Builders of machine tools need a brushless AC servo motor for feed axes: ball screws, belts and gearboxes. The axis must hold its place for long periods at standstill, accelerate hard, and stay put when power fails, since some axes are vertical. The motor hangs from its mounting face on a metal plate about 300 mm square, in still air and coolant spray. One fitter mounts it, with screws put in from the motor's side.

It runs from an existing drive, which reads a two-pole resolver at 7 V and trips when a normally closed contact reports hot windings. The machine's two cables come from above and end in bayonet plugs, one with nine contacts for power, brake and contact, one with ten for the resolver.

| Item | Target or limit |
|---|---|
| Volume | 1,500 a year |
| Supply | 460 V three-phase; drive gives 5 A continuous, 15 A peak |
| Torque | 6.6 N m continuous at stall, 19.7 N m peak |
| Speed, output | 3,000 rpm, 1.4 kW |
| Shaft load | 500 N radial at the middle of the shaft end, 200 N axial towards the motor |
| Holding without power | At least 7 N m; release on 24 V DC, at most 1 A |
| Mounting | IEC 60072 FF115: pilot 95 j6, 3 high; four 10 mm holes on a 115 mm circle, for M8 |
| Shaft end | 19 j6, ending 40 mm from the mounting face; key 6 × 6 × 30 comes with the coupling; M6 centre thread |
| Room | 430 mm behind the mounting face, 135 mm wide, 90 mm above the axis without cable plugs |
| Mass | At most 22 kg |
| Surroundings | 40 °C, IP65 with cables plugged in |
| Bearing life | 20,000 h at full speed and shaft load |
| Factory cost | About US$600 |

# The design

All places are measured from the flange face, in millimetres.

**1. Torque at standstill sets the size**

Continuous stall is the hard case: full copper loss and no fan. Peak torque is the shaft's worst case, and the 500 N side load sizes the front bearing.

The room allows a long, thin motor. I choose ferrite magnets on a 54 rotor with a stack 200 long. The shear in the air gap is 6.6 N m / (2 × 458 cm³) = 7.2 kPa, which is modest enough for ferrite. Rare-earth magnets with twice the gap field would need about half the stack. But the length is available, and the cost aim favours 1 kg of ferrite (32 arcs of 31.5 g).

**2. A winding between two limits of the drive**

Too few turns need too much current; too many need too much voltage. Four poles and 24 slots take 12 coils of 54 turns, so 216 turns a phase. With an estimated 2.3 mWb a pole, 3,000 rpm gives 4.44 × 100 Hz × 216 × 0.0023 × 0.966 × √3 = 369 V between lines, below 460 V.

Cold, that is √3 × 369 / 314 = 2.0 N m per ampere. Hot ferrite loses about a sixth, which leaves 1.7. Stall then takes 6.6 / 1.7 = 3.9 A, and peak 11.6 A.

The eight magnet rings are staggered through one slot pitch against cogging. Each arc pulls outward with 0.0315 kg × 314² × 0.021 m = 65 N at full speed. Over 700 mm² of bond that is only 0.09 MPa, and a glass band backs it up.

**3. Getting 267 W out without a fan**

The copper loses 3 × 3.9² × 3.8 Ω × 1.41 = 245 W hot, and the released brake adds 22 W. Held at the worst angle, one phase carries 5.5 A and takes 163 W of this; that phase's temperature must be worked out before release. The frame is aluminium, for heat and for mass. In iron, about 4.1 kg of frame would become 10.9 kg, and the motor about 25 kg.

The housing is a finned extrusion, 116 square. A cast one would need 4.7 of draft a side over its 271 length at one degree, too much for grooves 3.4 wide. The grooves raise the surface from about 0.11 to 0.19 m².

The housing is shrunk onto the stator for heat flow. Interference is 0.10 to 0.235. At an estimated case temperature of 108 °C, aluminium outgrows steel by 11 × 10⁻⁶ × 100 × 88 = 0.097, which leaves the loosest fit 0.003: too little to rely on with an estimated temperature. The stack's lower limit, 100.10, must rise. A spring pin also clocks the stack; at peak torque it would see 19.7 N m / 0.0498 m = 396 N.

**4. A shaft fixed at the front and free at the back**

The side load puts 500 × 369.3 / 331.3 = 557 N on the front bearing, and the rotor's weight brings it to about 580 N. With 200 N of axial load, the equivalent load is about 0.56 × 580 + 2 × 200 = 725 N. A sealed 6204 rated at 12.7 kN then lasts (12,700 / 725)³ million turns, about 30,000 h at 3,000 rpm.

This bearing locates the shaft, so the coupling hardly moves as the motor warms. A retainer clamps it with 2 kN, against 200 N of axial load. The rear 6003 slides against a wave spring, because the hot frame outgrows the shaft by about 0.3.

Shaft and magnet core are one piece of C45. The weakest section is at the output keyway. Taken as a 15.5 bar, it sees 27 MPa of torsion and 14 MPa of bending, 49 MPa combined before notch effects. Even a notch factor of 3 makes that 147, against a fatigue strength of about 250 for C45.

**5. Where the brake goes**

A bought spring-applied brake is rated at 9 N m and draws 0.9 A; I allow for a spread of 8.1 to 10.2 N m. Behind the rear bearing it would be easy to reach, but the resolver's far end would then lie about 63 behind the bearing. With the brake in front of the bearing, that is 22.

One web in the rear shield carries brake, bearing and resolver. The brake's hub is a 36 hexagon, wider than the 35 bearing, so the disc passes over the bearing at assembly. The brake holds; the drive does the stopping. If power fails while a vertical axis is moving, though, the brake may have to stop it: its sliding torque and permitted energy per stop must be had from its maker and put in the motor's manual, and each machine's builder must check them against his heaviest load at 3,000 rpm. A larger brake would cost length and current.

The resolver is frameless and uses the motor's own bearings. Three clamps let its stator turn for phasing.

**6. Connectors within 90 of the axis**

A terminal box on top of the housing, even 15 deep, would bring the receptacles to 58 + 15 + 20 = 93. I cast the box into the rear shield instead, where it fills the upper corners. The receptacles then end 80.5 above the axis.

Phase, brake and switch leads pass outside the brake and through a lined window in the web. They run in a slack loop to connectors under the cover, so the plugs can be threaded through before the shield closes. Pigtails go on to the receptacles. The earth pin makes contact first. Earth and shield end on bare metal of the rear shield.

Three thermal switches in series, one on each phase, feed the drive's trip.

**7. Keeping coolant out**

A 20 × 35 × 10 lip seal closes the shaft, an O-ring the cover, gaskets the receptacles, and silicone both housing joints. Bonded seals close the two retainer screws, which pass through the front face.

**Making, at 1,500 a year**

- Housing: extruded, sawn, bored, drilled and painted.
- Shields: A356, gravity die cast. The dies cost less than pressure dies, and milling from solid would waste most of the block. The shape needs draft, and 1.5 of stock on machined faces.
- Bearing seats: each is turned in one setting with its shield's spigot, to protect the 0.5 air gap.
- Laminations: stamped; 600,000 a year pay for the die.
- Shaft: turned, milled and ground. Cover and balance rings: turned.
- Brake hub: sawn from hexagon bar, bored and broached.
- Retainer and nameplate: laser cut. Labels: die cut, both with one die.
- Bought: brake, resolver, bearings, seals, magnets, connectors, insulation, wire and standard hardware.

**Assembly**

1. Bond the stack; line, wind, tape and varnish it.
2. Heat the housing to 170 °C. Its seat grows 0.345, which clears the tightest fit. Lower in the stator and drive the pin.
3. Fit rings, magnets and band to the shaft; balance it. Add hub and rear bearing.
4. Clamp the front bearing in its shield, press both onto the shaft and fit the circlip.
5. Guide the rotor in from the front; tighten eight M5 screws.
6. Fit spring and brake to the rear shield on the bench and centre the disc.
7. Thread the plugs through the window. Slide the shield on while turning the shaft, and tighten four M5 screws.
8. Fit resolver, receptacles and earth terminals, and mate the connectors.
9. Release the brake, pass 5 A from U to V, turn the resolver to zero sine and clamp it.
10. Close the cover; add shaft seal, sealant, plugs, nameplate and labels.

For service, the cover opens on four screws. The resolver comes off next, then the rear shield with the brake.

**Check against the brief**

| Target | Verdict |
|---|---|
| Volume | To be tested; the processes are chosen for 1,500 a year |
| Supply current | To be tested; 3.9 A and 11.6 A calculated |
| Torque | To be tested; winding estimated at 125 °C at stall, with evenly shared heat |
| 3,000 rpm, 1.4 kW | To be tested; 369 V calculated without load |
| Shaft load | Met: 147 MPa in the shaft against 250, 2 kN of clamping against 200 N |
| Holding | Met cold: rated 9 N m, 8.1 at the low end against 7; 0.9 A against 1. Its maker must give hot torque and release |
| Staying put when power fails | Met cold at standstill; missed for a vertical axis that is moving, since the brake's stopping duty isn't known |
| Mounting, shaft end | Sizes met: pilot 95 × 3, four 10 holes on 115; shaft 19, ending at 40, with keyway and M6. j6 must go on both drawings. Corner pockets admit screws from the motor's side; room for the spanner to be tried |
| Room | Met: 390 of 430 behind the face, 122 of 135 wide, 80.5 of 90 above the axis |
| Mass | Met: 18.2 of 22 kg |
| 40 °C, IP65 | To be tested |
| Bearing life | Fatigue life met, about 30,000 h against 20,000; grease life halves every 15 °C above about 70, so a high-temperature grease must be specified, and its life tested |
| Cost | Not costed: quotes must be added up before release; ferrite, extrusion, gravity dies and bought brake and resolver serve it |

Two weak spots stay open. In an overload up to the switches' trip, the aluminium outgrows the stack by about 0.12, and the loosest fits then rely on the pin; the raised limit must cover this too. And a case near 108 °C at continuous stall is hot to touch and hard on bearing grease and rubber. A yellow hot-surface label on the connector box and the same sign on the nameplate warn from both sides, and the manual must tell the machine's builder to keep the motor out of reach; the buyer must still be asked whether his machines allow it. Nitrile lasts only to about 100 °C, so the shaft seal, the bearings' own seals, receptacle gaskets, inspection plugs, O-rings and bonded seals are fluororubber, at a higher price.

One need is still missed, and it holds up release: stopping a vertical axis that is moving when power fails. The brake's sliding torque and permitted energy per stop have to come from its maker, and be set against the rotor and the heaviest load at 3,000 rpm. The brake in the model that follows is chosen for holding only.

design.py (build123d, millimetres) builds the pieces and their assembly, and ends with product, the parts list, where each made piece names the folder of its shop programs. Its other words: bodies: what moves as one, the first standing still; joins: how the copies of a body hold; joints: a tree, each at 0 in the pose drawn; cables: drawn only; order: each copy with the way it comes from, and how far; show: about six seconds of the product at work; stands: false if it is held, hung or bolted down; mounted: what a wall, door or bench holds; part_of: the larger machine; in_place: wound, tied or threaded where it sits; yearly: how many are made in a year; spec: the ratings, loads, sizes and flows of such a product; drives: what moves each axis; tools: tool points with their payload; tolerances: datums, sizes and fits that matter, by piece. Part 1 of 3:

FILE: design.py
"""Brushless AC servo motor: 460 V, 6.6 N m, 3000 rpm, with resolver and holding brake."""
from functools import cache
from math import ceil, cos, degrees, radians, sin, sqrt, tan

from build123d import *


# Motor frame: z along the shaft, 0 at the flange face; y toward the connectors. Names in _Z are places on that axis.

# ---- Housing
BODY = 116
HOUSING_LENGTH = 271
SCALLOP_R = 26
LAND = BODY / 2 - SCALLOP_R
GROOVES, GROOVE_PITCH, GROOVE_WIDTH = 7, 5.8, 3.4
GROOVE_FLOOR_R = 53.5  # the grooves' floors follow the bore
GROOVE_PLACES = [(k - (GROOVES - 1) / 2) * GROOVE_PITCH for k in range(GROOVES)]
FIN_TIP_R = 0.6
EXTRUDED_BORE, STATOR_SEAT = 98, 100
REGISTER_D, REGISTER_DEPTH = 103, 5
SPIGOT_D, SPIGOT_LENGTH, SPIGOT_BORE = REGISTER_D - 0.08, 4, 96  # H8/f7 at the middle of its range
LEAD_IN = 0.5
STATOR_PIN, STATOR_PIN_R, STATOR_PIN_ANGLE = (3, 20), 49.8, 300  # lies half in the stack and half in an extruded groove; it clocks the stator
BEAD_R, BEAD_ARC = 1.6, 68  # sealant where the upper scallops meet the box

# ---- Front shield; mates with an IEC 60072 FF115 flange
FRONT_LENGTH = 55
FLANGE, FLANGE_R, FLANGE_THICK = 122, 20, 13
PILOT_D, PILOT_HEIGHT = 95, 3
RECESS_D, RECESS_DEPTH = 86, 1
BOLT_CIRCLE, BOLT_HOLE = 115, 10
FRONT_DRAFT = 2.6
JOINT_CHAMFER = 1.3
POCKET_WALL, POCKET_R = 31.5, 9
POCKET_FLOOR_R, POCKET_FLOOR_AT = 11, 59.5  # the round floor runs level, 9 clear of the bolt's axis
SPOT_FACE_D, SPOT_FACE_Z = 21, -11.5  # seat for an M8 bolt with its ISO 7089 washer
RIM_R, RIM_LENGTH, RAMP_LENGTH = 55, 5, 13
FIN_GAP, FIN_GAP_WIDTH = 3.5, 39  # the fins stop short of the joint, and sealant fills the gap
FILL_R, FILL_ARC = 57, 38
FRONT_GROOVE_DEPTH, FRONT_GROOVE_RUN_OUT = 4, 7
STOCK = 1.5  # on the machined faces of both castings
FRONT_TIES = [(sx * a, sy * b) for a, b in ((25.5, 53), (53, 25.5)) for sx in (1, -1) for sy in (1, -1)]
TIE_LENGTH, TIE_HOLE = 60, 5.5
FRONT_TIE_BORE = 10
FRONT_TIE_SEAT = 7
TIE_THREAD, TIE_DRILL = 15, 18  # depths in the housing
RETAINER_R, RETAINER_ANGLE = 36.5, 135
RETAINER_SEAT_Z, BONDED_SEAL = -4.5, 1  # a bonded seal under each head closes the hole
FRONT_ROOM_D = 98  # 2.5 clear of the winding
SEAL_D = 35
SEAL_WIDTH = 10  # 0.85 of it lies in the plain bore, as DIN 3760 asks
SEAL_Z = PILOT_HEIGHT - SEAL_WIDTH
SEAL_FIT = 0.25  # DIN 3760 rubber case
PLUG_SPOT, PLUG_SEAT = 8, 56
PLUG_HOLE, PLUG_DEPTH = 5, 13
FRONT_PLUG_Z = -25

# ---- Bearings (bore, inner ring, outer ring's bore, outside, width)
FRONT_BEARING, FRONT_BEARING_Z = (20, 28.6, 29.2, 47, 14), -25  # sealed 6204, locates the shaft
REAR_BEARING, REAR_BEARING_Z = (17, 22.8, 23.3, 35, 10), -354.3  # sealed 6003; the brake passes over it
RETAINER_THICK, RETAINER_D, RETAINER_BORE, RETAINER_EAR, RETAINER_BLEND = 6, 60, 41, 13, 4
RETAINER_NIP = 0.2  # the outer ring stands proud of its hub; 1 N m on each screw clamps it with 2 kN
WAVE_SPRING_BORE, WAVE_SPRING_HEIGHT = 28.5, 2  # as fitted, 5 free; it is slit, and clings in the bearing's seat

# ---- Stator
STACK_Z, STACK_LENGTH, SHEET = -69, 200, 0.5
SHEETS = round(STACK_LENGTH / SHEET)
STACK_END_Z = STACK_Z - STACK_LENGTH
STATOR_D, STATOR_BORE = STATOR_SEAT + 0.1, 55  # the housing goes on at 170 C, and shrinks onto every sheet's bare edge
STATOR_LIMITS, SEAT_LIMITS = (0, 0.1), (-0.035, 0)  # the seat is M7; the drawn sizes are the loosest fit, which still grips when the motor is hot
SLOTS, SLOT_OPENING, TOOTH = 24, 2.2, 2.6
SLOT_PITCH = 360 / SLOTS
SLOT_TOP, SLOT_BOTTOM, SLOT_CORNER = 29, 40, 1
LINER, LINER_CUFF, WEDGE = 0.25, 3, 0.5
FOLD_AT = SLOT_TOP + WEDGE
COIL_TOP = FOLD_AT + 2 * LINER + 0.1
TAPE, TAPE_LAP = 0.25, 2.5  # wraps each head with its legs, and laps over the liners' cuffs
TURNS, WIRE_D = 54, 0.85  # 1.7 N m per ampere when hot, 370 V at 3000 rpm when cold, 3.8 ohm a phase
COIL_SPAN, HEAD_ARC, KNEE_ARC = 5 * SLOT_PITCH, 87, 11
HEAD_IN, HEAD_OUT, HEAD_CORNER, KNEE_IN, KNEE_STEP = 40.5, 46.5, 2, 31, 0.3
# phase: angle of its first coil; its head's start and end beyond the stack, inner and outer radius
TIERS = {"U": (127.5, 3.5, 12.5, HEAD_IN, HEAD_OUT), "V": (97.5, 13, 22, HEAD_IN, HEAD_OUT), "W": (157.5, 22.5, 28, 30, HEAD_IN)}
SWITCH = (5, 12, 4)  # in its sleeve
# one thermal switch on the tape of each phase: radius, angle, and start beyond the stack's rear end
SWITCHES = {"U": (37, 87, TIERS["U"][2] - KNEE_STEP + TAPE), "V": (43.7, 108, TIERS["V"][2] + TAPE), "W": (35, 77, TIERS["W"][1] - TAPE - SWITCH[2])}

# ---- Rotor
POLES, MAGNET_RINGS, MAGNET_ARC = 4, 8, 84
MAGNET_LENGTH = STACK_LENGTH / MAGNET_RINGS
CORE_D, ROTOR_D, BAND, BOND = 38, 54, 0.3, 0.03  # the core is part of the shaft
MAGNET_D = ROTOR_D - 2 * BAND
RING_BORE, RING_WIDTH = 30, 8
SHAFT_END_D, SHAFT_END_Z, SHAFT_STEP_Z = 19, 40, 3.5  # 19 j6 as IEC 60072; its shoulder stands just outside the seal
RELIEF_D = SHAFT_END_D - 0.4
END_THREAD, END_DRILL = 17, 21  # M6, draws the coupling on
CENTRE_D, CENTRE_RELIEF_D, CENTRE_RELIEF_DEPTH = 9.6, 6.4, 5  # centre hole DIN 332 D M6
KEY, KEYWAY_DEPTH, KEYWAY_Z, KEYWAY_ANGLE = 6, 3.5, 9.5, 193  # takes the coupling's key, DIN 6885 6x6x30
KEYWAY_WIDTH = KEY - 0.02  # P9
FRONT_JOURNAL, REAR_JOURNAL, RING_SEAT = FRONT_BEARING[0] + 0.01, REAR_BEARING[0] + 0.01, RING_BORE + 0.06  # k6, k6 and u6
NECK_D = 26
HUB_Z, HUB_LENGTH, HUB_FLATS, HUB_BORE, HUB_KEY_LENGTH = -316, 16, 36, 22, 14  # wider than the rear bearing
HUB_SEAT, HUB_CORNERS = HUB_BORE - 0.02, HUB_FLATS + 6
HUB_KEYWAY_TO = HUB_BORE / 2 + 2.8  # DIN 6885
CIRCLIP, CIRCLIP_GROOVE = 1.2, 1.3  # DIN 471, grooves 1 under the shaft's size
STUB_SHOULDER_D, STUB_D, STUB_THREAD, TAIL_Z = 14, 9.5, 8, -385.5
STUB_KEY, STUB_KEY_LENGTH, STUB_KEY_Z, STUB_KEYWAY_DEPTH, RESOLVER_KEYWAY_DEPTH = 3, 10, -373, 1.8, 1.4  # DIN 6885

# ---- Brake, drawn released
BRAKE_Z, BRAKE_D, BRAKE_BORE, BRAKE_HOLES_R = -341, 80, 43, 36
BRAKE_BODY_BORE = REAR_BEARING[3] + 2
BRAKE_DOWEL_ANGLE, BRAKE_DOWEL_IN = 270, 7
BRAKE_BODY, ARMATURE, DISC, BRAKE_PLATE, BRAKE_GAP = 24, 5, 7.8, 4, 0.2
BRAKE_PLATE_AT = BRAKE_BODY + ARMATURE + DISC + BRAKE_GAP
BRAKE_COIL, BRAKE_SPRING = (25, 32.5, 19), (5.5, 16)
BRAKE_SCREW_ANGLES, BRAKE_POST_ANGLES, BRAKE_SPRING_ANGLES = (90, 210, 330), (30, 150, 270), range(15, 360, 60)
BRAKE_LEAD_HOLE, BRAKE_LEAD_ANGLE, BRAKE_LEAD_AT = 5, 121, 12

# ---- Resolver, size 15
RESOLVER_Z, RESOLVER_D, RESOLVER_BORE, RESOLVER_LENGTH = -360, 36.83, 9.52, 16
RESOLVER_LAND, RESOLVER_GROOVE, RESOLVER_GROOVE_D, RESOLVER_ROTOR_D = 2.36, 2, 34.3, 20
RESOLVER_ROTOR_Z = RESOLVER_Z - 0.15  # set back by half of what the hot frame outgrows the shaft
RESOLVER_WASHER, RESOLVER_NUT = 1.6, 6.8  # ISO 7089 and ISO 4032 M8
CLAMP_R, CLAMP_D, CLAMP_THICK, CLAMP_ANGLES = 22.7, 10.5, 1.6, (80, 200, 320)
CLAMP_HEEL = 0.5  # each clamp rocks on its heel until its toe bears on the resolver
CLAMP_Z = RESOLVER_Z - RESOLVER_LAND

# ---- Rear shield; its own z is 0 at the joint with the housing
REAR_Z = -FRONT_LENGTH - HOUSING_LENGTH
REAR_LENGTH, REAR_TAPER, REAR_GROOVE_FALL = 58, 1.2, 2
BOX_WIDTH, BOX_TOP, BOX_EDGE_R = 98, 58.5, 1.5
PAD_TOP, PAD_START = 60.5, -12.5
BRAKE_SEAT = BRAKE_Z - REAR_Z
BRAKE_PILOT_DEPTH, WEB_BACK, BOSS_D, ROOM_D = 3, -24, 57, 88
SPRING_SEAT = REAR_BEARING_Z - WAVE_SPRING_HEIGHT - REAR_Z
RESOLVER_SEAT = RESOLVER_Z - REAR_Z
BOSS_FACE = RESOLVER_SEAT - RESOLVER_LAND + CLAMP_HEEL
LIP_BORE = 28
REAR_TIES = [(sx * 51, sy * 25) for sx in (1, -1) for sy in (1, -1)]
REAR_TIE_BORE, REAR_TIE_SEAT = 9, 10
DOWEL_AT, DOWEL_D, DOWEL_LENGTH = (25.5, -52), 4, 12
BRAKE_SCREW_SEAT = WEB_BACK + 1
WINDOW_R, WINDOW_WIDTH, WINDOW_FROM, WINDOW_TO, WINDOW_END = 43, 9, 110, 138, -30  # the leads' way through the web
GROMMET_WALL, GROMMET_LENGTH = 1, 7.5
EARTH_RADII, EARTH_ANGLE = (35, 25), 170  # one screw for protective earth, one for the shield
REAR_PLUG_Z = -9
COVER_D, COVER_THICK = 112, 6
COVER_SPIGOT, COVER_BORE, COVER_RECESS = 5.5, 78, 3
COVER_SCREW_R, COVER_SCREW_ANGLES = 49, (40, 140, 220, 320)  # outside the O-ring, and clear of the receptacles' wells
COVER_CORD, COVER_GROOVE_D, COVER_GROOVE_WIDTH, COVER_GROOVE_AT = 2, 84.9, 2.7, 1.3  # squeezes the cord by 22 %

# ---- Receptacles: place across, shell, flange, screw square, rear body, pad from and to, contacts
SOCKET_Z, SOCKET_TOP, SOCKET_FLANGE, SOCKET_WASHER = -37.5, 80.5, 2.5, 0.4
GASKET, GASKET_SQUEEZED = 1, 0.8
POWER = dict(x=-23.5, shell=32.5, flange=39, screws=31, body=25, pad=(-46.5, -2), pin=2.4,
             pins=[(8 * cos(radians(a + 22.5)), 8 * sin(radians(a + 22.5))) for a in range(0, 360, 45)] + [(0, 0)])
SIGNAL = dict(x=25, shell=27, flange=34, screws=27, body=21, pad=(3.5, 45.5), pin=1.6,
              pins=[(6.8 * cos(radians(a + 22.5)), 6.8 * sin(radians(a + 22.5))) for a in range(0, 360, 45)] + [(-2.2, 0), (2.2, 0)])
SOCKET_FACE = PAD_TOP + GASKET_SQUEEZED
SOCKET_TAIL, INSERT_TOP, PIN_TOP, PIN_TAIL = -7, 6, 14, -3  # from the flange's underside; the crimps lie 4 deep in the insert
# Earth and shield stand between the phases and the 24 V pins, which leaves 5.6 of insert between those at the least
PHASE_PINS, EARTH_PIN, SHIELD_PIN, BRAKE_PINS, SWITCH_PINS = {"U": 3, "V": 2, "W": 1}, 4, 0, (6, 7), (8, 5)
PIN_WAIST = (0.6, 2, 4)  # thinner by, from, to
EARTH_LEADS_BY = 2  # the earth pin makes first and breaks last
SOCKET_RING_AT, SOCKET_CORD = 7.7, 2  # the cable's plug squeezes these rings

# ---- Inner connectors, under the rear cover: the face that each stands on, its height above that, place, and way of its wires about the axis;
# the plug's width, thickness and length, the socket's length, the poles (radial, axial), and the side of the key
MOTOR_LINK = dict(face=WEB_BACK, foot=3.5, r=34.3, angle=228, way=-1, plug=(13, 5.4, 18), socket=22, poles=[(0, v) for v in (-4.2, 0, 4.2)], key=1)
BRAKE_LINK = dict(face=WEB_BACK, foot=3.5, r=36.5, angle=317, way=-1, plug=(6.6, 3.6, 14), socket=17, poles=[(0, -1.5), (0, 1.5)], key=1)
SWITCH_LINK = {**BRAKE_LINK, "angle": 25, "key": -1}
RESOLVER_LINK = dict(face=BOSS_FACE, foot=1, r=24.5, angle=20, way=1, plug=(9.6, 6.6, 14), socket=17, poles=[(u, v) for u in (1.5, -1.5) for v in (-3, 0, 3)], key=1)
LINKS = {"Motor": MOTOR_LINK, "Brake": BRAKE_LINK, "Switch": SWITCH_LINK, "Resolver": RESOLVER_LINK}
LINK_WALL, LATCH, PEG_HOLE, PEG_LENGTH = 1.2, 1, 3, 5

# ---- Nameplate and label
PLATE, PLATE_HOLES, PLATE_R, PLATE_THICK, PLATE_Z = (82, 60), (72, 52), 4, 0.5, -282.5
DRIVE_SCREW_D, DRIVE_SCREW_LENGTH = 2.5, 3.2  # type U, No. 2 x 1/8
DRIVE_SCREW_HOLE, DRIVE_SCREW_DEPTH, PLATE_HOLE = 2.2, 3.2, 2.7
LABEL, LABEL_R, LABEL_THICK, LABEL_AT = (42, 23.5), 2.5, 0.2, (-34, 44.5)

DOWN = (Align.CENTER, Align.CENTER, Align.MAX)
UP = (Align.CENTER, Align.CENTER, Align.MIN)


def polar(r, angle):
    return r * cos(radians(angle)), r * sin(radians(angle))


def square(side, depth=None):
    return [(sx * side / 2, sy * (depth or side) / 2) for sx in (1, -1) for sy in (1, -1)]


def half_section(points, rounded=0):
    """Half of a turned shape from (diameter, z) corners, to revolve about Z."""
    with BuildSketch(Plane.XZ) as section:
        with BuildLine():
            Polyline([(d / 2, z) for d, z in points], close=True)
        make_face()
        if rounded:
            fillet(section.vertices(), rounded)
    return section.sketch


def ring_section(bore, outside, z0, z1, edge=0):
    """Half section of a plain ring, its four edges broken by edge."""
    if not edge:
        return half_section([(bore, z0), (outside, z0), (outside, z1), (bore, z1)])
    a, b = bore + 2 * edge, outside - 2 * edge
    return half_section([(a, z0), (b, z0), (outside, z0 + edge), (outside, z1 - edge), (b, z1), (a, z1), (bore, z1 - edge), (bore, z0 + edge)])


def drilled(d, depth):
    """Half section of a blind hole from z = 0 down, with the drill's point."""
    return half_section([(0, 0), (d, 0), (d, -depth), (0, -depth - 0.18 * d)])


@cache
def blind_hole(d, depth, thread=0, thread_depth=0):
    """A drilled or tapped hole from z = 0 down, to subtract."""
    with BuildPart() as hole:
        revolve(drilled(d, depth), Axis.Z)
        if thread:
            Cylinder(thread / 2, thread_depth, align=DOWN)
    return hole.part


# ================================================================ Housing

STATOR_PIN_AT = polar(STATOR_PIN_R, STATOR_PIN_ANGLE)


def groove_floor(across):
    return sqrt(GROOVE_FLOOR_R ** 2 - across ** 2)


@cache
def housing_section():
    with BuildSketch() as section:
        Rectangle(BODY, BODY)
        with Locations(*square(BODY)):
            Circle(SCALLOP_R, mode=Mode.SUBTRACT)
        for across in GROOVE_PLACES:
            with PolarLocations(0, 4), Locations((groove_floor(across) + 10, across)):
                SlotOverall(20, GROOVE_WIDTH, mode=Mode.SUBTRACT)
        fillet(section.vertices().filter_by(lambda v: max(abs(v.X), abs(v.Y)) > BODY / 2 - 0.01), FIN_TIP_R)
        Circle(EXTRUDED_BORE / 2, mode=Mode.SUBTRACT)
        with Locations(STATOR_PIN_AT):
            Circle(STATOR_PIN[0] / 2, mode=Mode.SUBTRACT)
    return section.sketch


STATOR_STOP = STACK_END_Z + FRONT_LENGTH
HOUSING_FRONT_BORE = [(REGISTER_D + 2 * LEAD_IN, 0), (REGISTER_D, -LEAD_IN), (REGISTER_D, -REGISTER_DEPTH), (STATOR_SEAT + 1, -REGISTER_DEPTH),
                      (STATOR_SEAT, -REGISTER_DEPTH - 1), (STATOR_SEAT, STATOR_STOP), (EXTRUDED_BORE - 1, STATOR_STOP)]
HOUSING_REAR_BORE = [(REGISTER_D + 2 * LEAD_IN, -HOUSING_LENGTH), (REGISTER_D, LEAD_IN - HOUSING_LENGTH), (REGISTER_D, REGISTER_DEPTH - HOUSING_LENGTH),
                     (EXTRUDED_BORE - 1, REGISTER_DEPTH - HOUSING_LENGTH)]
DRIVE_SCREWS = [(-BODY / 2, up, PLATE_Z + FRONT_LENGTH + along) for along, up in square(*PLATE_HOLES)]


def closed(bore):
    """A bore's profile, closed along the axis."""
    return half_section([(0, bore[0][1]), *bore, (0, bore[-1][1])])


def make_housing():
    with BuildPart() as housing:
        extrude(housing_section(), amount=HOUSING_LENGTH, dir=(0, 0, -1))
        revolve(closed(HOUSING_FRONT_BORE), Axis.Z, mode=Mode.SUBTRACT)
        revolve(closed(HOUSING_REAR_BORE), Axis.Z, mode=Mode.SUBTRACT)
        tapped = blind_hole(4.2, TIE_DRILL, 5, TIE_THREAD)
        with Locations(*FRONT_TIES):
            add(tapped, mode=Mode.SUBTRACT)
        with Locations(*[Location((*at, -HOUSING_LENGTH), (180, 0, 0)) for at in REAR_TIES]):
            add(tapped, mode=Mode.SUBTRACT)
        dowel_hole, plate_hole = blind_hole(DOWEL_D, DOWEL_LENGTH / 2 + 2), blind_hole(DRIVE_SCREW_HOLE, DRIVE_SCREW_DEPTH)
        with Locations(Location((*DOWEL_AT, -HOUSING_LENGTH), (180, 0, 0))):
            add(dowel_hole, mode=Mode.SUBTRACT)
        with Locations(*[Location(at, (0, -90, 0)) for at in DRIVE_SCREWS]):
            add(plate_hole, mode=Mode.SUBTRACT)
    return housing.part


# ================================================================ Front shield

def front_half_width(z):
    return FLANGE / 2 + z * tan(radians(FRONT_DRAFT))


def flange_outline(z, less=0):
    half = front_half_width(z) - less
    with BuildSketch(Plane.XY.offset(z)) as outline:
        RectangleRounded(2 * half, 2 * half, FLANGE_R + half - FLANGE / 2)
    return outline.sketch


@cache
def corner_pocket():
    """The room for one mounting bolt, which a slide forms along the diagonal."""
    reach, outlines = 130, []
    for z in (-FRONT_LENGTH - STOCK, -FLANGE_THICK + 3):
        wall = POCKET_WALL + (z + FRONT_LENGTH) * tan(radians(FRONT_DRAFT))
        with BuildSketch(Plane.XY.offset(z)) as outline:
            with Locations((wall, wall)):
                Rectangle(reach, reach, align=Align.MIN)
            fillet(outline.vertices().sort_by_distance((0, 0, 0))[0], POCKET_R)
        outlines.append(outline.sketch)
    bolt_face = Plane((*polar(BOLT_CIRCLE / 2, 45), -FLANGE_THICK), z_dir=(*polar(-tan(radians(1.2)), 45), 1))
    with BuildPart() as pocket:
        loft(outlines, ruled=True)
        with Locations((*polar(POCKET_FLOOR_AT, 45), -FRONT_LENGTH - STOCK)):
            Cylinder(POCKET_FLOOR_R, FRONT_LENGTH, align=UP)
        split(bisect_by=bolt_face, keep=Keep.BOTTOM)
    return pocket.part


def vee(floor, z, floor_width, flank):
    """Section of a cast groove that opens toward +X."""
    high = 9
    top = floor_width / 2 + high * tan(radians(flank))
    with BuildSketch(Plane.XY.offset(z)) as section:
        Polygon((floor, -floor_width / 2), (floor + high, -top), (floor + high, top), (floor, floor_width / 2), align=None)
    return section.sketch


@cache
def front_groove():
    """Deepest at the housing, and running out behind the flange."""
    stations = ((-FRONT_LENGTH - STOCK - 1, FRONT_GROOVE_DEPTH), (-FLANGE_THICK - FRONT_GROOVE_RUN_OUT, FRONT_GROOVE_DEPTH - 0.8), (-FLANGE_THICK + 0.5, -0.3))
    with BuildPart() as groove:
        loft([vee(front_half_width(z) - depth, z, 1.3, 16) for z, depth in stations], ruled=True)
    return groove.part


def fin_gap():
    """Takes the fins' ends off one face, down to the rim."""
    half, end = FIN_GAP_WIDTH / 2, -FRONT_LENGTH - STOCK - 1
    with BuildPart() as gap:
        with BuildSketch(Plane.YZ.offset(SPIGOT_BORE / 2)):
            Polygon((-half - 1, end), (half + 1, end), (half, FIN_GAP - FRONT_LENGTH), (-half, FIN_GAP - FRONT_LENGTH), align=None)
        extrude(amount=FLANGE_R)
    return gap.part


def rib_section(wall, crest, width):
    """A drafted rib along X that hangs from a wall, eased at its root."""
    side = [(width / 2 + 3.5, wall + 1), (width / 2 + 0.5, wall - 2), (width / 2, crest)]
    with BuildSketch(Plane.YZ) as section:
        Polygon(*side[::-1], *[(-y, z) for y, z in side], align=None)
    return section.sketch


FRONT_WALL_Z = -FLANGE_THICK
FRONT_HUB_FACE = FRONT_BEARING_Z + RETAINER_NIP
FRONT_HUB_Z = FRONT_HUB_FACE - STOCK
SEAL_LIP_BORE, BEARING_RELIEF_Z = 31, SEAL_Z - 1.5
FRONT_BEARING_FACE = FRONT_BEARING_Z + FRONT_BEARING[4]


@cache
def front_casting():
    """The front shield as it leaves the die."""
    joint, spigot_end = -FRONT_LENGTH, -FRONT_LENGTH - SPIGOT_LENGTH - STOCK
    pocket, groove, gap = corner_pocket(), front_groove(), fin_gap()
    with BuildPart() as casting:
        loft([flange_outline(STOCK), flange_outline(joint + JOINT_CHAMFER), flange_outline(joint, JOINT_CHAMFER), flange_outline(joint - STOCK, JOINT_CHAMFER)], ruled=True)
        with PolarLocations(0, 4):
            add(pocket, mode=Mode.SUBTRACT)
            add(gap, mode=Mode.SUBTRACT)
        # rim and ramp behind the pockets, spigot, pilot
        revolve(half_section([(0, joint + RIM_LENGTH + RAMP_LENGTH), (96, joint + RIM_LENGTH + RAMP_LENGTH), (2 * RIM_R, joint + RIM_LENGTH), (2 * RIM_R - 0.5, joint - STOCK),
                              (REGISTER_D + 3, joint - STOCK), (REGISTER_D + 2.6, spigot_end), (0, spigot_end)]), Axis.Z)
        revolve(half_section([(0, 0), (PILOT_D + 3.5, 0), (PILOT_D + 3, PILOT_HEIGHT + STOCK), (0, PILOT_HEIGHT + STOCK)]), Axis.Z)
        with PolarLocations(0, 4), Locations(*[(0, across) for across in GROOVE_PLACES]):
            add(groove, mode=Mode.SUBTRACT)
        # room for the winding's overhang
        revolve(half_section([(0, FRONT_WALL_Z), (81, FRONT_WALL_Z), (86, FRONT_WALL_Z - 2.5), (87.8, -40), (FRONT_ROOM_D - 3.4, -46.5), (FRONT_ROOM_D - 2.6, spigot_end), (0, spigot_end)]), Axis.Z, mode=Mode.SUBTRACT)
        # bearing hub with an arm to each retainer screw
        revolve(half_section([(0, FRONT_WALL_Z + 1), (RETAINER_D + 8, FRONT_WALL_Z + 1), (RETAINER_D + 2, FRONT_WALL_Z - 2), (RETAINER_D + 1, FRONT_HUB_Z), (0, FRONT_HUB_Z)]), Axis.Z)
        extrude(rib_section(FRONT_WALL_Z, FRONT_HUB_Z, 16).rotate(Axis.Z, RETAINER_ANGLE), amount=45, both=True)
        revolve(half_section([(0, BEARING_RELIEF_Z - STOCK), (37, BEARING_RELIEF_Z - STOCK), (43, FRONT_BEARING_FACE - 2), (44, FRONT_HUB_Z), (0, FRONT_HUB_Z)]), Axis.Z, mode=Mode.SUBTRACT)
    return casting.part


PILOT_OUTSIDE = [(PILOT_D - 2 * LEAD_IN, PILOT_HEIGHT), (PILOT_D, PILOT_HEIGHT - LEAD_IN), (PILOT_D, 0), (166, 0)]
PILOT_INSIDE = [(RECESS_D + 2 * RECESS_DEPTH, PILOT_HEIGHT), (RECESS_D, PILOT_HEIGHT - RECESS_DEPTH), (SEAL_D + 0.6, PILOT_HEIGHT - RECESS_DEPTH),
                (SEAL_D, PILOT_HEIGHT - RECESS_DEPTH - LEAD_IN), (SEAL_D, SEAL_Z), (SEAL_LIP_BORE - 1, SEAL_Z)]
FRONT_SPIGOT_Z = -FRONT_LENGTH - SPIGOT_LENGTH
FRONT_SPIGOT = [(SPIGOT_D - 2 * LEAD_IN, FRONT_SPIGOT_Z), (SPIGOT_D, FRONT_SPIGOT_Z + LEAD_IN), (SPIGOT_D, -FRONT_LENGTH), (140, -FRONT_LENGTH)]
FRONT_ROOM = [(FRONT_ROOM_D + 1, FRONT_SPIGOT_Z), (FRONT_ROOM_D, FRONT_SPIGOT_Z + LEAD_IN), (FRONT_ROOM_D, -47), (90.5, -40), (90.5, FRONT_HUB_FACE - 1.5), (87.5, FRONT_HUB_FACE)]
FRONT_SEAT = [(FRONT_BEARING[3] + 2 * LEAD_IN, FRONT_HUB_FACE), (FRONT_BEARING[3], FRONT_HUB_FACE + LEAD_IN), (FRONT_BEARING[3], FRONT_BEARING_FACE),
              (RETAINER_BORE, FRONT_BEARING_FACE), (RETAINER_BORE, BEARING_RELIEF_Z), (SEAL_LIP_BORE, BEARING_RELIEF_Z), (SEAL_LIP_BORE, SEAL_Z + 0.5)]
BOLTS = [polar(BOLT_CIRCLE / 2, a) for a in (45, 135, 225, 315)]
RETAINER_SCREWS = [polar(RETAINER_R, RETAINER_ANGLE + a) for a in (0, 180)]


def turned_off(outside, inside, way):
    """All that the lathe takes from one end (way: +1 or -1 along Z) to leave these two profiles."""
    clear = outside[0][1] + way * 5
    return half_section([*outside[::-1], *inside, (0, inside[-1][1]), (0, clear), (outside[-1][0], clear)])


def plug_hole(z):
    """Spot face and hole for an inspection plug, from above."""
    with BuildPart() as hole:
        with Locations(Location((0, PLUG_SEAT, z), (-90, 0, 0))):
            Cylinder(PLUG_SPOT / 2, 8, align=UP)
            Cylinder(PLUG_HOLE / 2, PLUG_DEPTH, align=DOWN)
    return hole.part


def make_front_shield():
    with BuildPart() as shield:
        add(front_casting())
        revolve(turned_off(PILOT_OUTSIDE, PILOT_INSIDE, 1), Axis.Z, mode=Mode.SUBTRACT)
        revolve(turned_off(FRONT_SPIGOT, FRONT_ROOM + FRONT_SEAT, -1), Axis.Z, mode=Mode.SUBTRACT)
        with Locations(*BOLTS):
            Cylinder(BOLT_HOLE / 2, FLANGE_THICK + 2, align=DOWN, mode=Mode.SUBTRACT)
        with BuildSketch(Plane.XY.offset(SPOT_FACE_Z)):
            with PolarLocations(POCKET_FLOOR_AT + FLANGE_R / 2, 4, start_angle=45):
                SlotCenterToCenter(FLANGE_R, SPOT_FACE_D)
        extrude(amount=-3, mode=Mode.SUBTRACT)
        with Locations(*FRONT_TIES):
            CounterBoreHole(TIE_HOLE / 2, FRONT_TIE_BORE / 2, FRONT_TIE_SEAT, FRONT_LENGTH + 1)
        with Locations(*[(*at, PILOT_HEIGHT) for at in RETAINER_SCREWS]):
            CounterBoreHole(TIE_HOLE / 2, FRONT_TIE_BORE / 2, PILOT_HEIGHT - RETAINER_SEAT_Z, PILOT_HEIGHT - FRONT_HUB_Z)
        add(plug_hole(FRONT_PLUG_Z), mode=Mode.SUBTRACT)
    return shield.part


def make_bearing_retainer():
    with BuildPart() as retainer:
        with BuildSketch() as outline:
            Circle(RETAINER_D / 2)
            SlotCenterToCenter(2 * RETAINER_R, RETAINER_EAR)
            fillet(outline.vertices().filter_by(lambda v: abs(v.Y) > 1 and abs(v.X) < RETAINER_D / 2), RETAINER_BLEND)
            Circle(RETAINER_BORE / 2, mode=Mode.SUBTRACT)
            with Locations((RETAINER_R, 0), (-RETAINER_R, 0)):
                Circle(5 / 2, mode=Mode.SUBTRACT)
        extrude(amount=RETAINER_THICK)
    return retainer.part


# ================================================================ Rear shield

def rear_outline(z):
    """The housing's outline with the box filling the upper scallops, less the draft."""
    less = -z * REAR_TAPER / REAR_LENGTH
    with BuildSketch(Plane.XY.offset(z)) as outline:
        with Locations((0, LAND - less)):
            Rectangle(BODY - 2 * less, BODY / 2 + LAND - 2 * less, align=(Align.CENTER, Align.MAX))
        with Locations((BODY / 2, -BODY / 2), (-BODY / 2, -BODY / 2)):
            Circle(SCALLOP_R + less, mode=Mode.SUBTRACT)
        Rectangle(BOX_WIDTH - 2 * less, BOX_TOP, align=(Align.CENTER, Align.MIN))
        fillet(outline.vertices().group_by(Axis.Y)[-1], BOX_EDGE_R)
    return outline.sketch


def rear_groove(across):
    """Carries on the housing's groove, widening with the draft."""
    floor, floor_width = groove_floor(across), 1.6
    flank = 45 / (BODY / 2 - floor)
    ends = ((STOCK + 1, 0), (-REAR_LENGTH - STOCK - 1, 1))
    with BuildPart() as groove:
        loft([vee(floor - k * REAR_GROOVE_FALL, z, floor_width + k * 0.8, flank) for z, k in ends], ruled=True)
    return groove.part.moved(Location((0, across, 0)))


def on_top(y):
    """Plane on the box at height y: its x across the motor, its y toward the rear."""
    return Plane((0, y, 0), x_dir=(1, 0, 0), z_dir=(0, 1, 0))


SOCKET_WELL_END = 24


@cache
def socket_well(x, d):
    """Cored way from a pad down into the resolver's room."""
    with BuildPart() as well:
        with Locations(Location((x, PAD_TOP + STOCK, SOCKET_Z), (-90, 0, 0))):
            Cone(d / 2 - 0.6, d / 2 + 0.4, PAD_TOP + STOCK - SOCKET_WELL_END, align=DOWN)
    return well.part


@cache
def rear_casting():
    """The rear shield as it leaves the die."""
    back, spigot_end = -REAR_LENGTH - STOCK, SPIGOT_LENGTH + STOCK
    grooves = [rear_groove(across) for across in GROOVE_PLACES]
    with BuildPart() as casting:
        loft([rear_outline(STOCK), rear_outline(back)], ruled=True)
        with PolarLocations(0, 3, start_angle=180, angular_range=270):
            add(grooves, mode=Mode.SUBTRACT)
        revolve(half_section([(0, 0), (REGISTER_D + 3.2, 0), (REGISTER_D + 2.6, spigot_end), (0, spigot_end)]), Axis.Z)
        for socket in (POWER, SIGNAL):
            with BuildSketch(on_top(BOX_TOP)):
                with Locations((sum(socket["pad"]) / 2, -PAD_START)):
                    RectangleRounded(socket["pad"][1] - socket["pad"][0], PAD_START - back, 1.2, align=(Align.CENTER, Align.MIN))
            extrude(amount=PAD_TOP + STOCK - BOX_TOP, taper=4)
        # brake's room and bearing's pocket in front of the web, resolver's room behind it
        floor, cored = BRAKE_SEAT + BRAKE_PILOT_DEPTH + STOCK, REAR_BEARING[3] - 2.5
        revolve(half_section([(0, spigot_end), (94, spigot_end), (92.6, floor + 2), (88.6, floor), (77, floor), (74, BRAKE_SEAT + STOCK), (cored, BRAKE_SEAT + STOCK), (cored - 1, SPRING_SEAT + 4),
                              (cored - 6.5, SPRING_SEAT + STOCK), (0, SPRING_SEAT + STOCK)]), Axis.Z, mode=Mode.SUBTRACT)
        revolve(half_section([(0, back), (ROOM_D - 2, back), (ROOM_D - 4, WEB_BACK - 2.5), (ROOM_D - 9, WEB_BACK), (BOSS_D + 5, WEB_BACK), (BOSS_D + 1, WEB_BACK - 2),
                              (BOSS_D, BOSS_FACE - STOCK), (0, BOSS_FACE - STOCK)]), Axis.Z, mode=Mode.SUBTRACT)
        # rib for the earth screws
        extrude((Pos(BOSS_D / 2 - 4, 0) * rib_section(WEB_BACK, BOSS_FACE - STOCK, 12)).rotate(Axis.Z, EARTH_ANGLE), amount=(ROOM_D - BOSS_D) / 2 + 5, dir=(*polar(1, EARTH_ANGLE), 0))
        for socket in (POWER, SIGNAL):
            add(socket_well(socket["x"], socket["body"] + 1), mode=Mode.SUBTRACT)
    return casting.part


BRAKE_PILOT = BRAKE_D + 0.05
REAR_SPIGOT = [(SPIGOT_D - 2 * LEAD_IN, SPIGOT_LENGTH), (SPIGOT_D, SPIGOT_LENGTH - LEAD_IN), (SPIGOT_D, 0), (156, 0)]
BRAKE_ROOM = [(SPIGOT_BORE + 1, SPIGOT_LENGTH), (SPIGOT_BORE, SPIGOT_LENGTH - LEAD_IN), (SPIGOT_BORE, BRAKE_SEAT + BRAKE_PILOT_DEPTH),
              (BRAKE_PILOT + 2 * LEAD_IN, BRAKE_SEAT + BRAKE_PILOT_DEPTH), (BRAKE_PILOT, BRAKE_SEAT + BRAKE_PILOT_DEPTH - LEAD_IN), (BRAKE_PILOT, BRAKE_SEAT)]
REAR_SEAT = [(REAR_BEARING[3] + 2 * LEAD_IN, BRAKE_SEAT), (REAR_BEARING[3], BRAKE_SEAT - LEAD_IN), (REAR_BEARING[3], SPRING_SEAT), (LIP_BORE, SPRING_SEAT), (LIP_BORE, RESOLVER_SEAT - 0.5)]
REAR_FACE = [(ROOM_D + 4, -REAR_LENGTH), (156, -REAR_LENGTH)]
COVER_SEAT = [(ROOM_D + 1.2, -REAR_LENGTH), (ROOM_D, -REAR_LENGTH + 1), (ROOM_D, BOSS_FACE - 2), (ROOM_D - 4, BOSS_FACE)]
RESOLVER_PILOT = [(RESOLVER_D + 0.63, BOSS_FACE), (RESOLVER_D + 0.03, BOSS_FACE + 0.3), (RESOLVER_D + 0.03, RESOLVER_SEAT), (LIP_BORE - 1, RESOLVER_SEAT)]
BRAKE_SCREWS = [polar(BRAKE_HOLES_R, a) for a in BRAKE_SCREW_ANGLES]
BRAKE_DOWEL_AT, BRAKE_DOWEL_HOLE = polar(BRAKE_HOLES_R, BRAKE_DOWEL_ANGLE), DOWEL_LENGTH - BRAKE_DOWEL_IN + 1.5
PEGS = [(*polar(link["r"], link["angle"]), link["face"]) for link in LINKS.values()]
CLAMP_SCREWS = [polar(CLAMP_R, a) for a in CLAMP_ANGLES]
COVER_SCREWS = [polar(COVER_SCREW_R, a) for a in COVER_SCREW_ANGLES]
EARTH_SCREWS = [polar(r, EARTH_ANGLE) for r in EARTH_RADII]
SOCKET_SCREWS = [(socket["x"] + dx, SOCKET_Z + dz) for socket in (POWER, SIGNAL) for dx, dz in square(socket["screws"])]
M3_HOLE, CLAMP_HOLE, M4_HOLE = (2.5, 10, 3, 8), (2.5, 7, 3, 5.5), (3.3, 10, 4, 8)  # tap drill, its depth, thread, its depth; all blind


def from_behind(places, z):
    return [Location((*at, z), (180, 0, 0)) for at in places]


def window_outline(width):
    with BuildSketch() as outline:
        with BuildLine(mode=Mode.PRIVATE) as middle:
            CenterArc((0, 0), WINDOW_R, WINDOW_FROM, WINDOW_TO - WINDOW_FROM)
        SlotArc(middle.edge(), width)
    return outline.sketch


def make_rear_shield():
    window = Pos(0, 0, WINDOW_END) * window_outline(WINDOW_WIDTH)
    m3, clamp_hole, m4, dowel_hole = blind_hole(*M3_HOLE), blind_hole(*CLAMP_HOLE), blind_hole(*M4_HOLE), blind_hole(DOWEL_D + 0.05, DOWEL_LENGTH / 2 + 2)
    brake_dowel_hole, peg_hole = blind_hole(DOWEL_D + 0.05, BRAKE_DOWEL_HOLE), blind_hole(PEG_HOLE, PEG_LENGTH + 1)
    with BuildPart() as shield:
        add(rear_casting())
        revolve(turned_off(REAR_SPIGOT, BRAKE_ROOM + REAR_SEAT, 1), Axis.Z, mode=Mode.SUBTRACT)
        revolve(turned_off(REAR_FACE, COVER_SEAT + RESOLVER_PILOT, -1), Axis.Z, mode=Mode.SUBTRACT)
        split(bisect_by=on_top(PAD_TOP), keep=Keep.BOTTOM)
        extrude(window, amount=-WINDOW_END, dir=(0, 0, 1), mode=Mode.SUBTRACT)
        with Locations(*from_behind(REAR_TIES, -REAR_LENGTH)):
            CounterBoreHole(TIE_HOLE / 2, REAR_TIE_BORE / 2, REAR_TIE_SEAT, REAR_LENGTH + 1)
        with Locations(*from_behind(BRAKE_SCREWS, BOSS_FACE)):
            CounterBoreHole(4.5 / 2, 8 / 2, BRAKE_SCREW_SEAT - BOSS_FACE, BRAKE_SEAT - BOSS_FACE + 1)
        with Locations(*from_behind(CLAMP_SCREWS, BOSS_FACE)):
            add(clamp_hole, mode=Mode.SUBTRACT)
        with Locations(*[Location((x, PAD_TOP, z), (-90, 0, 0)) for x, z in SOCKET_SCREWS]):
            add(m3, mode=Mode.SUBTRACT)
        with Locations(*from_behind(COVER_SCREWS, -REAR_LENGTH), *from_behind(EARTH_SCREWS, BOSS_FACE)):
            add(m4, mode=Mode.SUBTRACT)
        with Locations(DOWEL_AT):
            add(dowel_hole, mode=Mode.SUBTRACT)
        with Locations((*BRAKE_DOWEL_AT, BRAKE_SEAT)):
            add(brake_dowel_hole, mode=Mode.SUBTRACT)
        with Locations(*[Location(peg, (180, 0, 0)) for peg in PEGS]):
            add(peg_hole, mode=Mode.SUBTRACT)
        add(plug_hole(REAR_PLUG_Z), mode=Mode.SUBTRACT)
    return shield.part


COVER_SPIGOT_D = ROOM_D - 0.1
COVER_OUTSIDE = [(COVER_SPIGOT_D - 2 * LEAD_IN, COVER_SPIGOT), (COVER_SPIGOT_D, COVER_SPIGOT - LEAD_IN), (COVER_SPIGOT_D, 0), (COVER_D, 0), (COVER_D, 1 - COVER_THICK), (COVER_D - 2, -COVER_THICK)]
COVER_INSIDE = [(COVER_BORE, COVER_SPIGOT), (COVER_BORE, 1.5 - COVER_RECESS), (COVER_BORE - 3, -COVER_RECESS), (0, -COVER_RECESS)]
COVER_SINK = 9.2  # ISO 10642 M4


def make_rear_cover():
    with BuildPart() as cover:
        revolve(half_section([*COVER_INSIDE[::-1], *COVER_OUTSIDE, (0, -COVER_THICK)]), Axis.Z)
        revolve(ring_section(COVER_GROOVE_D, COVER_D, COVER_GROOVE_AT, COVER_GROOVE_AT + COVER_GROOVE_WIDTH), Axis.Z, mode=Mode.SUBTRACT)
        with Locations(*from_behind(COVER_SCREWS, -COVER_THICK)):
            CounterSinkHole(4.5 / 2, COVER_SINK / 2, COVER_THICK + 0.5, 90)
    return cover.part


# ================================================================ Stator

def slot_half_width(r, inset=0):
    """Teeth have parallel flanks."""
    return r * tan(radians(SLOT_PITCH / 2)) - (TOOTH / 2 + inset) / cos(radians(SLOT_PITCH / 2))


def slot_room(inset, top, bottom, corner):
    """A slot's cross-section about +X, drawn in from its flanks by inset."""
    with BuildSketch() as room:
        Polygon((top, -slot_half_width(top, inset)), (bottom, -slot_half_width(bottom, inset)), (bottom, slot_half_width(bottom, inset)), (top, slot_half_width(top, inset)), align=None)
        if corner:
            fillet(room.vertices().group_by(Axis.X)[-1], corner)
    return room.sketch


def make_stator_lamination():
    room = slot_room(0, SLOT_TOP, SLOT_BOTTOM, SLOT_CORNER)
    with BuildPart() as lamination:
        with BuildSketch():
            Circle(STATOR_D / 2)
            Circle(STATOR_BORE / 2, mode=Mode.SUBTRACT)
            with PolarLocations(0, SLOTS):
                add(room, mode=Mode.SUBTRACT)
            with PolarLocations(STATOR_BORE / 2, SLOTS):
                Rectangle(4, SLOT_OPENING, mode=Mode.SUBTRACT)
            with Locations(STATOR_PIN_AT):  # this notch takes the stacking bar, and later the stator's pin
                Circle(STATOR_PIN[0] / 2, mode=Mode.SUBTRACT)
        extrude(amount=SHEET)
    return lamination.part


def make_slot_liner():
    """After winding, its two lips are folded over the coil, one on the other: they lap by 4.5."""
    outside = slot_room(0.02, FOLD_AT, SLOT_BOTTOM - 0.02, SLOT_CORNER)
    inside = slot_room(LINER, COIL_TOP - 0.05, SLOT_BOTTOM - LINER, SLOT_CORNER - LINER)
    under, over, half = FOLD_AT + LINER, FOLD_AT + LINER + 0.05, slot_half_width(FOLD_AT, LINER)
    with BuildPart() as liner:
        with BuildSketch():
            add(outside)
            add(inside, mode=Mode.SUBTRACT)
            Polygon((under, -half), (COIL_TOP, -half), (COIL_TOP, 0.1 - half), (over, 0.1 - half), (over, half + 1), (SLOT_TOP, half + 1), (SLOT_TOP, half), (under, half), align=None, mode=Mode.SUBTRACT)
        extrude(amount=STACK_LENGTH / 2 + LINER_CUFF, both=True)
    return liner.part


def make_slot_wedge():
    with BuildPart() as wedge:
        extrude(slot_room(0.02, SLOT_TOP + 0.02, FOLD_AT, 0), amount=STACK_LENGTH / 2 + LINER_CUFF, both=True)
    return wedge.part


def legs(section, z0, z1):
    """One section in each of a coil's two slots, which lie five pitches apart."""
    with BuildPart() as pair:
        for middle in (-COIL_SPAN / 2, COIL_SPAN / 2):
            extrude(Pos(0, 0, z0) * section.rotate(Axis.Z, middle), amount=z1 - z0, dir=(0, 0, 1))
    return pair.part


def coil_end(phase, z0, more=0):
    """A coil from z0 to the top of its head, made thicker all round by more; the heads of the three phases lie in three tiers."""
    _, start, end, inner, outer = TIERS[phase]
    start, end = STACK_LENGTH / 2 + start - more, STACK_LENGTH / 2 + end + more
    inset, wider = LINER + 0.02 - more, 2 * degrees(more / KNEE_IN)
    sides = legs(slot_room(inset, COIL_TOP - more, SLOT_BOTTOM - inset, SLOT_CORNER + more), z0, end - 1.5)

    def bundle(r0, r1, step, middle, arc):
        r0, r1 = r0 - more, r1 + more
        section = half_section([(2 * r0, start + step), (2 * r1, start + step), (2 * r1, end - step), (2 * r0, end - step)], HEAD_CORNER + more)
        return section.rotate(Axis.Z, middle - (arc + wider) / 2), Axis.Z, arc + wider

    with BuildPart() as wound:
        add(sides)
        revolve(*bundle(inner, outer, 0, 0, HEAD_ARC))
        if inner > KNEE_IN:
            for middle in (-COIL_SPAN / 2, COIL_SPAN / 2):
                revolve(*bundle(KNEE_IN, outer - 1, KNEE_STEP, middle, KNEE_ARC))
    return wound.part


def coil(phase):
    half = coil_end(phase, 0)
    with BuildPart() as wound:
        add(half)
        mirror(about=Plane.XY)
    return wound.part


def phase_tape(phase):
    """Covers all of a coil's end that the liners leave bare, so that two layers lie between any two phases."""
    cuff = STACK_LENGTH / 2 + LINER_CUFF
    wrap, bare = coil_end(phase, cuff, TAPE), coil_end(phase, cuff - 1, 0.02)
    laps = legs(slot_room(-TAPE, SLOT_TOP - TAPE, SLOT_BOTTOM + TAPE, SLOT_CORNER + TAPE), cuff - TAPE_LAP, cuff + TAPE)
    cuffs = legs(slot_room(0, SLOT_TOP, SLOT_BOTTOM, SLOT_CORNER), cuff - LINER_CUFF, cuff + 0.02)
    with BuildPart() as tape:
        add([wrap, laps])
        add(bare, mode=Mode.SUBTRACT)
        add(cuffs, mode=Mode.SUBTRACT)
    return tape.part


def make_stator_coil_u():
    return coil("U")


def make_stator_coil_v():
    return coil("V")


def make_stator_coil_w():
    return coil("W")


def make_phase_tape_u():
    return phase_tape("U")


def make_phase_tape_v():
    return phase_tape("V")


def make_phase_tape_w():
    return phase_tape("W")


def make_thermal_switch():
    with BuildPart() as switch:
        Box(*SWITCH, align=DOWN)
        fillet(switch.edges().filter_by(Axis.Z), 1.2)
    return switch.part


# ================================================================ Rotor

def step(d_from, d_to, z, way):
    """A shoulder at z up to the larger diameter, whose edge is broken."""
    return [(d_from, z), (d_to - 2 * LEAD_IN, z), (d_to, z + way * LEAD_IN)]


STUB_Z = RESOLVER_ROTOR_Z - RESOLVER_LENGTH + 0.5
REAR_RING_Z = STACK_END_Z - RING_WIDTH

SHAFT_FRONT = [(SHAFT_END_D - 2, SHAFT_END_Z), (SHAFT_END_D, SHAFT_END_Z - 1), (SHAFT_END_D, SHAFT_STEP_Z), (FRONT_JOURNAL - 0.3, SHAFT_STEP_Z), (FRONT_JOURNAL, SHAFT_STEP_Z - LEAD_IN),
               *step(FRONT_JOURNAL, NECK_D, FRONT_BEARING_Z, -1), *step(NECK_D, RING_SEAT, STACK_Z + RING_WIDTH + LEAD_IN, -1), *step(RING_SEAT, CORE_D, STACK_Z, -1)]
SHAFT_REAR = [(STUB_THREAD - 1.6, TAIL_Z), (STUB_THREAD, TAIL_Z + 0.8), *step(STUB_THREAD, STUB_D, STUB_Z, 1), *step(STUB_D, STUB_SHOULDER_D, RESOLVER_ROTOR_Z, 1),
              *step(STUB_SHOULDER_D, REAR_JOURNAL, REAR_BEARING_Z - 1, 1), *step(REAR_JOURNAL, HUB_SEAT, REAR_BEARING_Z + REAR_BEARING[4], 1),
              *step(HUB_SEAT, NECK_D, HUB_Z + HUB_LENGTH, 1), *step(NECK_D, RING_SEAT, REAR_RING_Z - LEAD_IN, 1), *step(RING_SEAT, CORE_D, STACK_END_Z, 1)]
END_CENTRE = [(CENTRE_D, SHAFT_END_Z), (CENTRE_RELIEF_D, SHAFT_END_Z - (CENTRE_D - CENTRE_RELIEF_D) / 2 / tan(radians(30))), (CENTRE_RELIEF_D, SHAFT_END_Z - CENTRE_RELIEF_DEPTH)]
# diameter and lower wall of each groove: the shoulder's relief, and two for circlips
SHAFT_GROOVES = [(RELIEF_D, SHAFT_STEP_Z), (FRONT_BEARING[0] - 1, FRONT_BEARING_FACE), (HUB_BORE - 1, HUB_Z - CIRCLIP_GROOVE)]
# width, floor, and z of both round ends; all lie in one line, and the output keyway runs out through the shaft's end
KEYWAYS = [(KEYWAY_WIDTH, SHAFT_END_D / 2 - KEYWAY_DEPTH, KEYWAY_Z, SHAFT_END_Z + KEY), (KEYWAY_WIDTH, HUB_BORE / 2 - KEYWAY_DEPTH, HUB_Z + 1, HUB_Z + 1 + HUB_KEY_LENGTH),
           (STUB_KEY - 0.02, STUB_D / 2 - STUB_KEYWAY_DEPTH, STUB_KEY_Z, STUB_KEY_Z + STUB_KEY_LENGTH)]


def make_shaft():
    end_hole = blind_hole(5, END_DRILL, 6, END_THREAD)
    with BuildPart() as shaft:
        revolve(half_section([(0, SHAFT_END_Z), *SHAFT_FRONT, *SHAFT_REAR[::-1], (0, TAIL_Z)]), Axis.Z)
        for d, z in SHAFT_GROOVES:
            revolve(ring_section(d, CORE_D, z, z + CIRCLIP_GROOVE), Axis.Z, mode=Mode.SUBTRACT)
        for width, floor, z0, z1 in KEYWAYS:
            with BuildSketch(Plane.YZ.offset(floor)):
                with Locations((0, (z0 + z1) / 2)):
                    SlotOverall(z1 - z0, width, rotation=90)
            extrude(amount=KEY, mode=Mode.SUBTRACT)
        with Locations((0, 0, SHAFT_END_Z)):
            add(end_hole, mode=Mode.SUBTRACT)
        revolve(closed(END_CENTRE), Axis.Z, mode=Mode.SUBTRACT)
    return shaft.part


def make_balance_ring():
    with BuildPart() as ring:
        revolve(ring_section(RING_BORE, MAGNET_D, 0, RING_WIDTH, LEAD_IN), Axis.Z)
    return ring.part


def make_rotor_magnet():
    with BuildPart() as magnet:
        revolve(ring_section(CORE_D + 2 * BOND, MAGNET_D, 0, MAGNET_LENGTH), Axis.Z, MAGNET_ARC)
    return magnet.part


def make_rotor_band():
    with BuildPart() as band:
        revolve(ring_section(MAGNET_D + 2 * BOND, ROTOR_D, -RING_WIDTH / 2, STACK_LENGTH + RING_WIDTH / 2), Axis.Z)
    return band.part


def make_brake_hub():
    with BuildPart() as hub:
        with BuildSketch():
            RegularPolygon(HUB_FLATS / 2, 6, major_radius=False)
        extrude(amount=HUB_LENGTH)
        revolve(half_section([(HUB_BORE + 1, 0), (HUB_FLATS - 1, 0), (HUB_CORNERS, 2), (HUB_CORNERS, HUB_LENGTH - 2), (HUB_FLATS - 1, HUB_LENGTH), (HUB_BORE + 1, HUB_LENGTH),
                              (HUB_BORE, HUB_LENGTH - LEAD_IN), (HUB_BORE, LEAD_IN)]), Axis.Z, mode=Mode.INTERSECT)
        Box(HUB_KEYWAY_TO, KEY, HUB_LENGTH, align=(Align.MIN, Align.CENTER, Align.MIN), mode=Mode.SUBTRACT)
    return hub.part


def parallel_key(side, length):
    """DIN 6885 A, lying along Z on x = 0."""
    with BuildPart() as key:
        with BuildSketch(Plane.YZ):
            with Locations((0, length / 2)):
                SlotOverall(length, side, rotation=90)
        extrude(amount=side)
    return key.part


def circlip(shaft):
    """DIN 471."""
    with BuildPart() as clip:
        with BuildSketch():
            with Locations((-0.5, 0)):
                Circle(shaft / 2 + 1.7)
            with Locations((shaft / 2 + 1.2, 2.6), (shaft / 2 + 1.2, -2.6)):
                Circle(2)
                Circle(0.9, mode=Mode.SUBTRACT)
            Circle((shaft - 1) / 2, mode=Mode.SUBTRACT)
            Rectangle(shaft, 1.6, align=(Align.MIN, Align.CENTER), mode=Mode.SUBTRACT)
        extrude(amount=CIRCLIP)
    return clip.part


# ================================================================ Bought units

def plain_ring(bore, outside, height, edge=0):
    with BuildPart() as ring:
        revolve(ring_section(bore, outside, 0, height, edge), Axis.Z)
    return ring.part


def ball_track(bearing, play=0):
    bore, _, _, outside, width = bearing
    with BuildSketch(Plane.XZ) as track:
        with Locations(((bore + outside) / 4, width / 2)):
            Circle(0.145 * (outside - bore) + play)
    return track.sketch


def inner_ring(bearing):
    with BuildPart() as ring:
        revolve(ring_section(*bearing[:2], 0, bearing[4]), Axis.Z)
        revolve(ball_track(bearing, 0.05), Axis.Z, mode=Mode.SUBTRACT)
    return ring.part


def outer_ring(bearing):
    with BuildPart() as ring:
        revolve(ring_section(*bearing[2:4], 0, bearing[4], 0.3), Axis.Z)
        revolve(ball_track(bearing), Axis.Z)
    return ring.part


def make_shaft_seal():
    lip, face = FRONT_BEARING[0] - 0.2, SEAL_WIDTH - 0.6
    with BuildPart() as seal:
        revolve(half_section([(SEAL_D - 0.6, 0), (SEAL_D + SEAL_FIT, 0.7), (SEAL_D + SEAL_FIT, SEAL_WIDTH - 0.3), (SEAL_D - 0.6, SEAL_WIDTH), (SEAL_D - 2.6, SEAL_WIDTH), (SEAL_D - 3, face),
                              (lip + 1, face), (lip + 2, face - 2), (lip, 4.4), (lip, 3.8), (lip + 2, 2.8), (lip + 5, 2.8), (lip + 5, face - 1.4), (SEAL_D - 3.4, face - 1.4), (SEAL_D - 3.4, 0)]), Axis.Z)
    return seal.part


def make_front_sealant():
    """Fills the gap at the ends of one face's fins."""
    with BuildPart() as fill:
        section = half_section([(2 * RIM_R - 0.3, 0), (2 * FILL_R - 1, 0), (2 * FILL_R, 1), (2 * FILL_R, FIN_GAP - 1), (2 * FILL_R - 1, FIN_GAP), (2 * RIM_R - 0.1, FIN_GAP)])
        revolve(section.rotate(Axis.Z, -FILL_ARC / 2), Axis.Z, FILL_ARC)
    return fill.part


def make_rear_sealant():
    """A bead about a scallop's axis."""
    with BuildPart() as bead:
        with BuildSketch(Plane.XZ):
            with Locations((SCALLOP_R, 0)):
                Circle(BEAD_R)
                Rectangle(BEAD_R, BEAD_R, align=(Align.MAX, Align.MIN), mode=Mode.INTERSECT)
        revolve(axis=Axis.Z, revolution_arc=BEAD_ARC)
    return bead.part


def make_brake_body():
    with BuildPart() as magnet:
        revolve(half_section([(BRAKE_BODY_BORE, 0), (BRAKE_D - 1, 0), (BRAKE_D, LEAD_IN), (BRAKE_D, BRAKE_BODY), (BRAKE_BODY_BORE + 2, BRAKE_BODY), (BRAKE_BODY_BORE, BRAKE_BODY - 1)]), Axis.Z)
        revolve(ring_section(2 * BRAKE_COIL[0], 2 * BRAKE_COIL[1], BRAKE_BODY - BRAKE_COIL[2], BRAKE_BODY), Axis.Z, mode=Mode.SUBTRACT)
        with Locations(*[(*polar(BRAKE_HOLES_R, a), BRAKE_BODY) for a in BRAKE_SPRING_ANGLES]):
            Hole(BRAKE_SPRING[0] / 2 + 0.2, BRAKE_SPRING[1])
        with Locations(*[(*polar(BRAKE_HOLES_R, a), BRAKE_BODY) for a in BRAKE_POST_ANGLES]):
            Hole(2, 8)
        with Locations(*BRAKE_SCREWS):
            Cylinder(2, 11, align=UP, mode=Mode.SUBTRACT)
        with Locations(BRAKE_DOWEL_AT):
            Cylinder(DOWEL_D / 2, BRAKE_DOWEL_IN, align=UP, mode=Mode.SUBTRACT)
        with Locations(Plane((*polar(BRAKE_D / 2, BRAKE_LEAD_ANGLE), BRAKE_LEAD_AT), z_dir=(*polar(1, BRAKE_LEAD_ANGLE), 0))):
            Hole(BRAKE_LEAD_HOLE / 2, BRAKE_D / 2 - BRAKE_COIL[1] + 1)
    return magnet.part


def brake_plate(thick, hole):
    with BuildPart() as plate:
        revolve(ring_section(BRAKE_BORE, BRAKE_D, 0, thick), Axis.Z)
        with Locations(*[polar(BRAKE_HOLES_R, a) for a in BRAKE_POST_ANGLES]):
            Hole(hole / 2)
    return plate.part


def make_brake_post():
    with BuildPart() as post:
        Cylinder(3, BRAKE_PLATE_AT - BRAKE_BODY, align=UP)
        Cylinder(2, 7, align=DOWN)
        Cylinder(2, BRAKE_PLATE_AT - BRAKE_BODY + BRAKE_PLATE, align=UP)
    return post.part


def make_brake_disc():
    with BuildPart() as disc:
        with BuildSketch():
            Circle(32)
            RegularPolygon(HUB_FLATS / 2 + 0.05, 6, major_radius=False, mode=Mode.SUBTRACT)
        extrude(amount=DISC)
    return disc.part
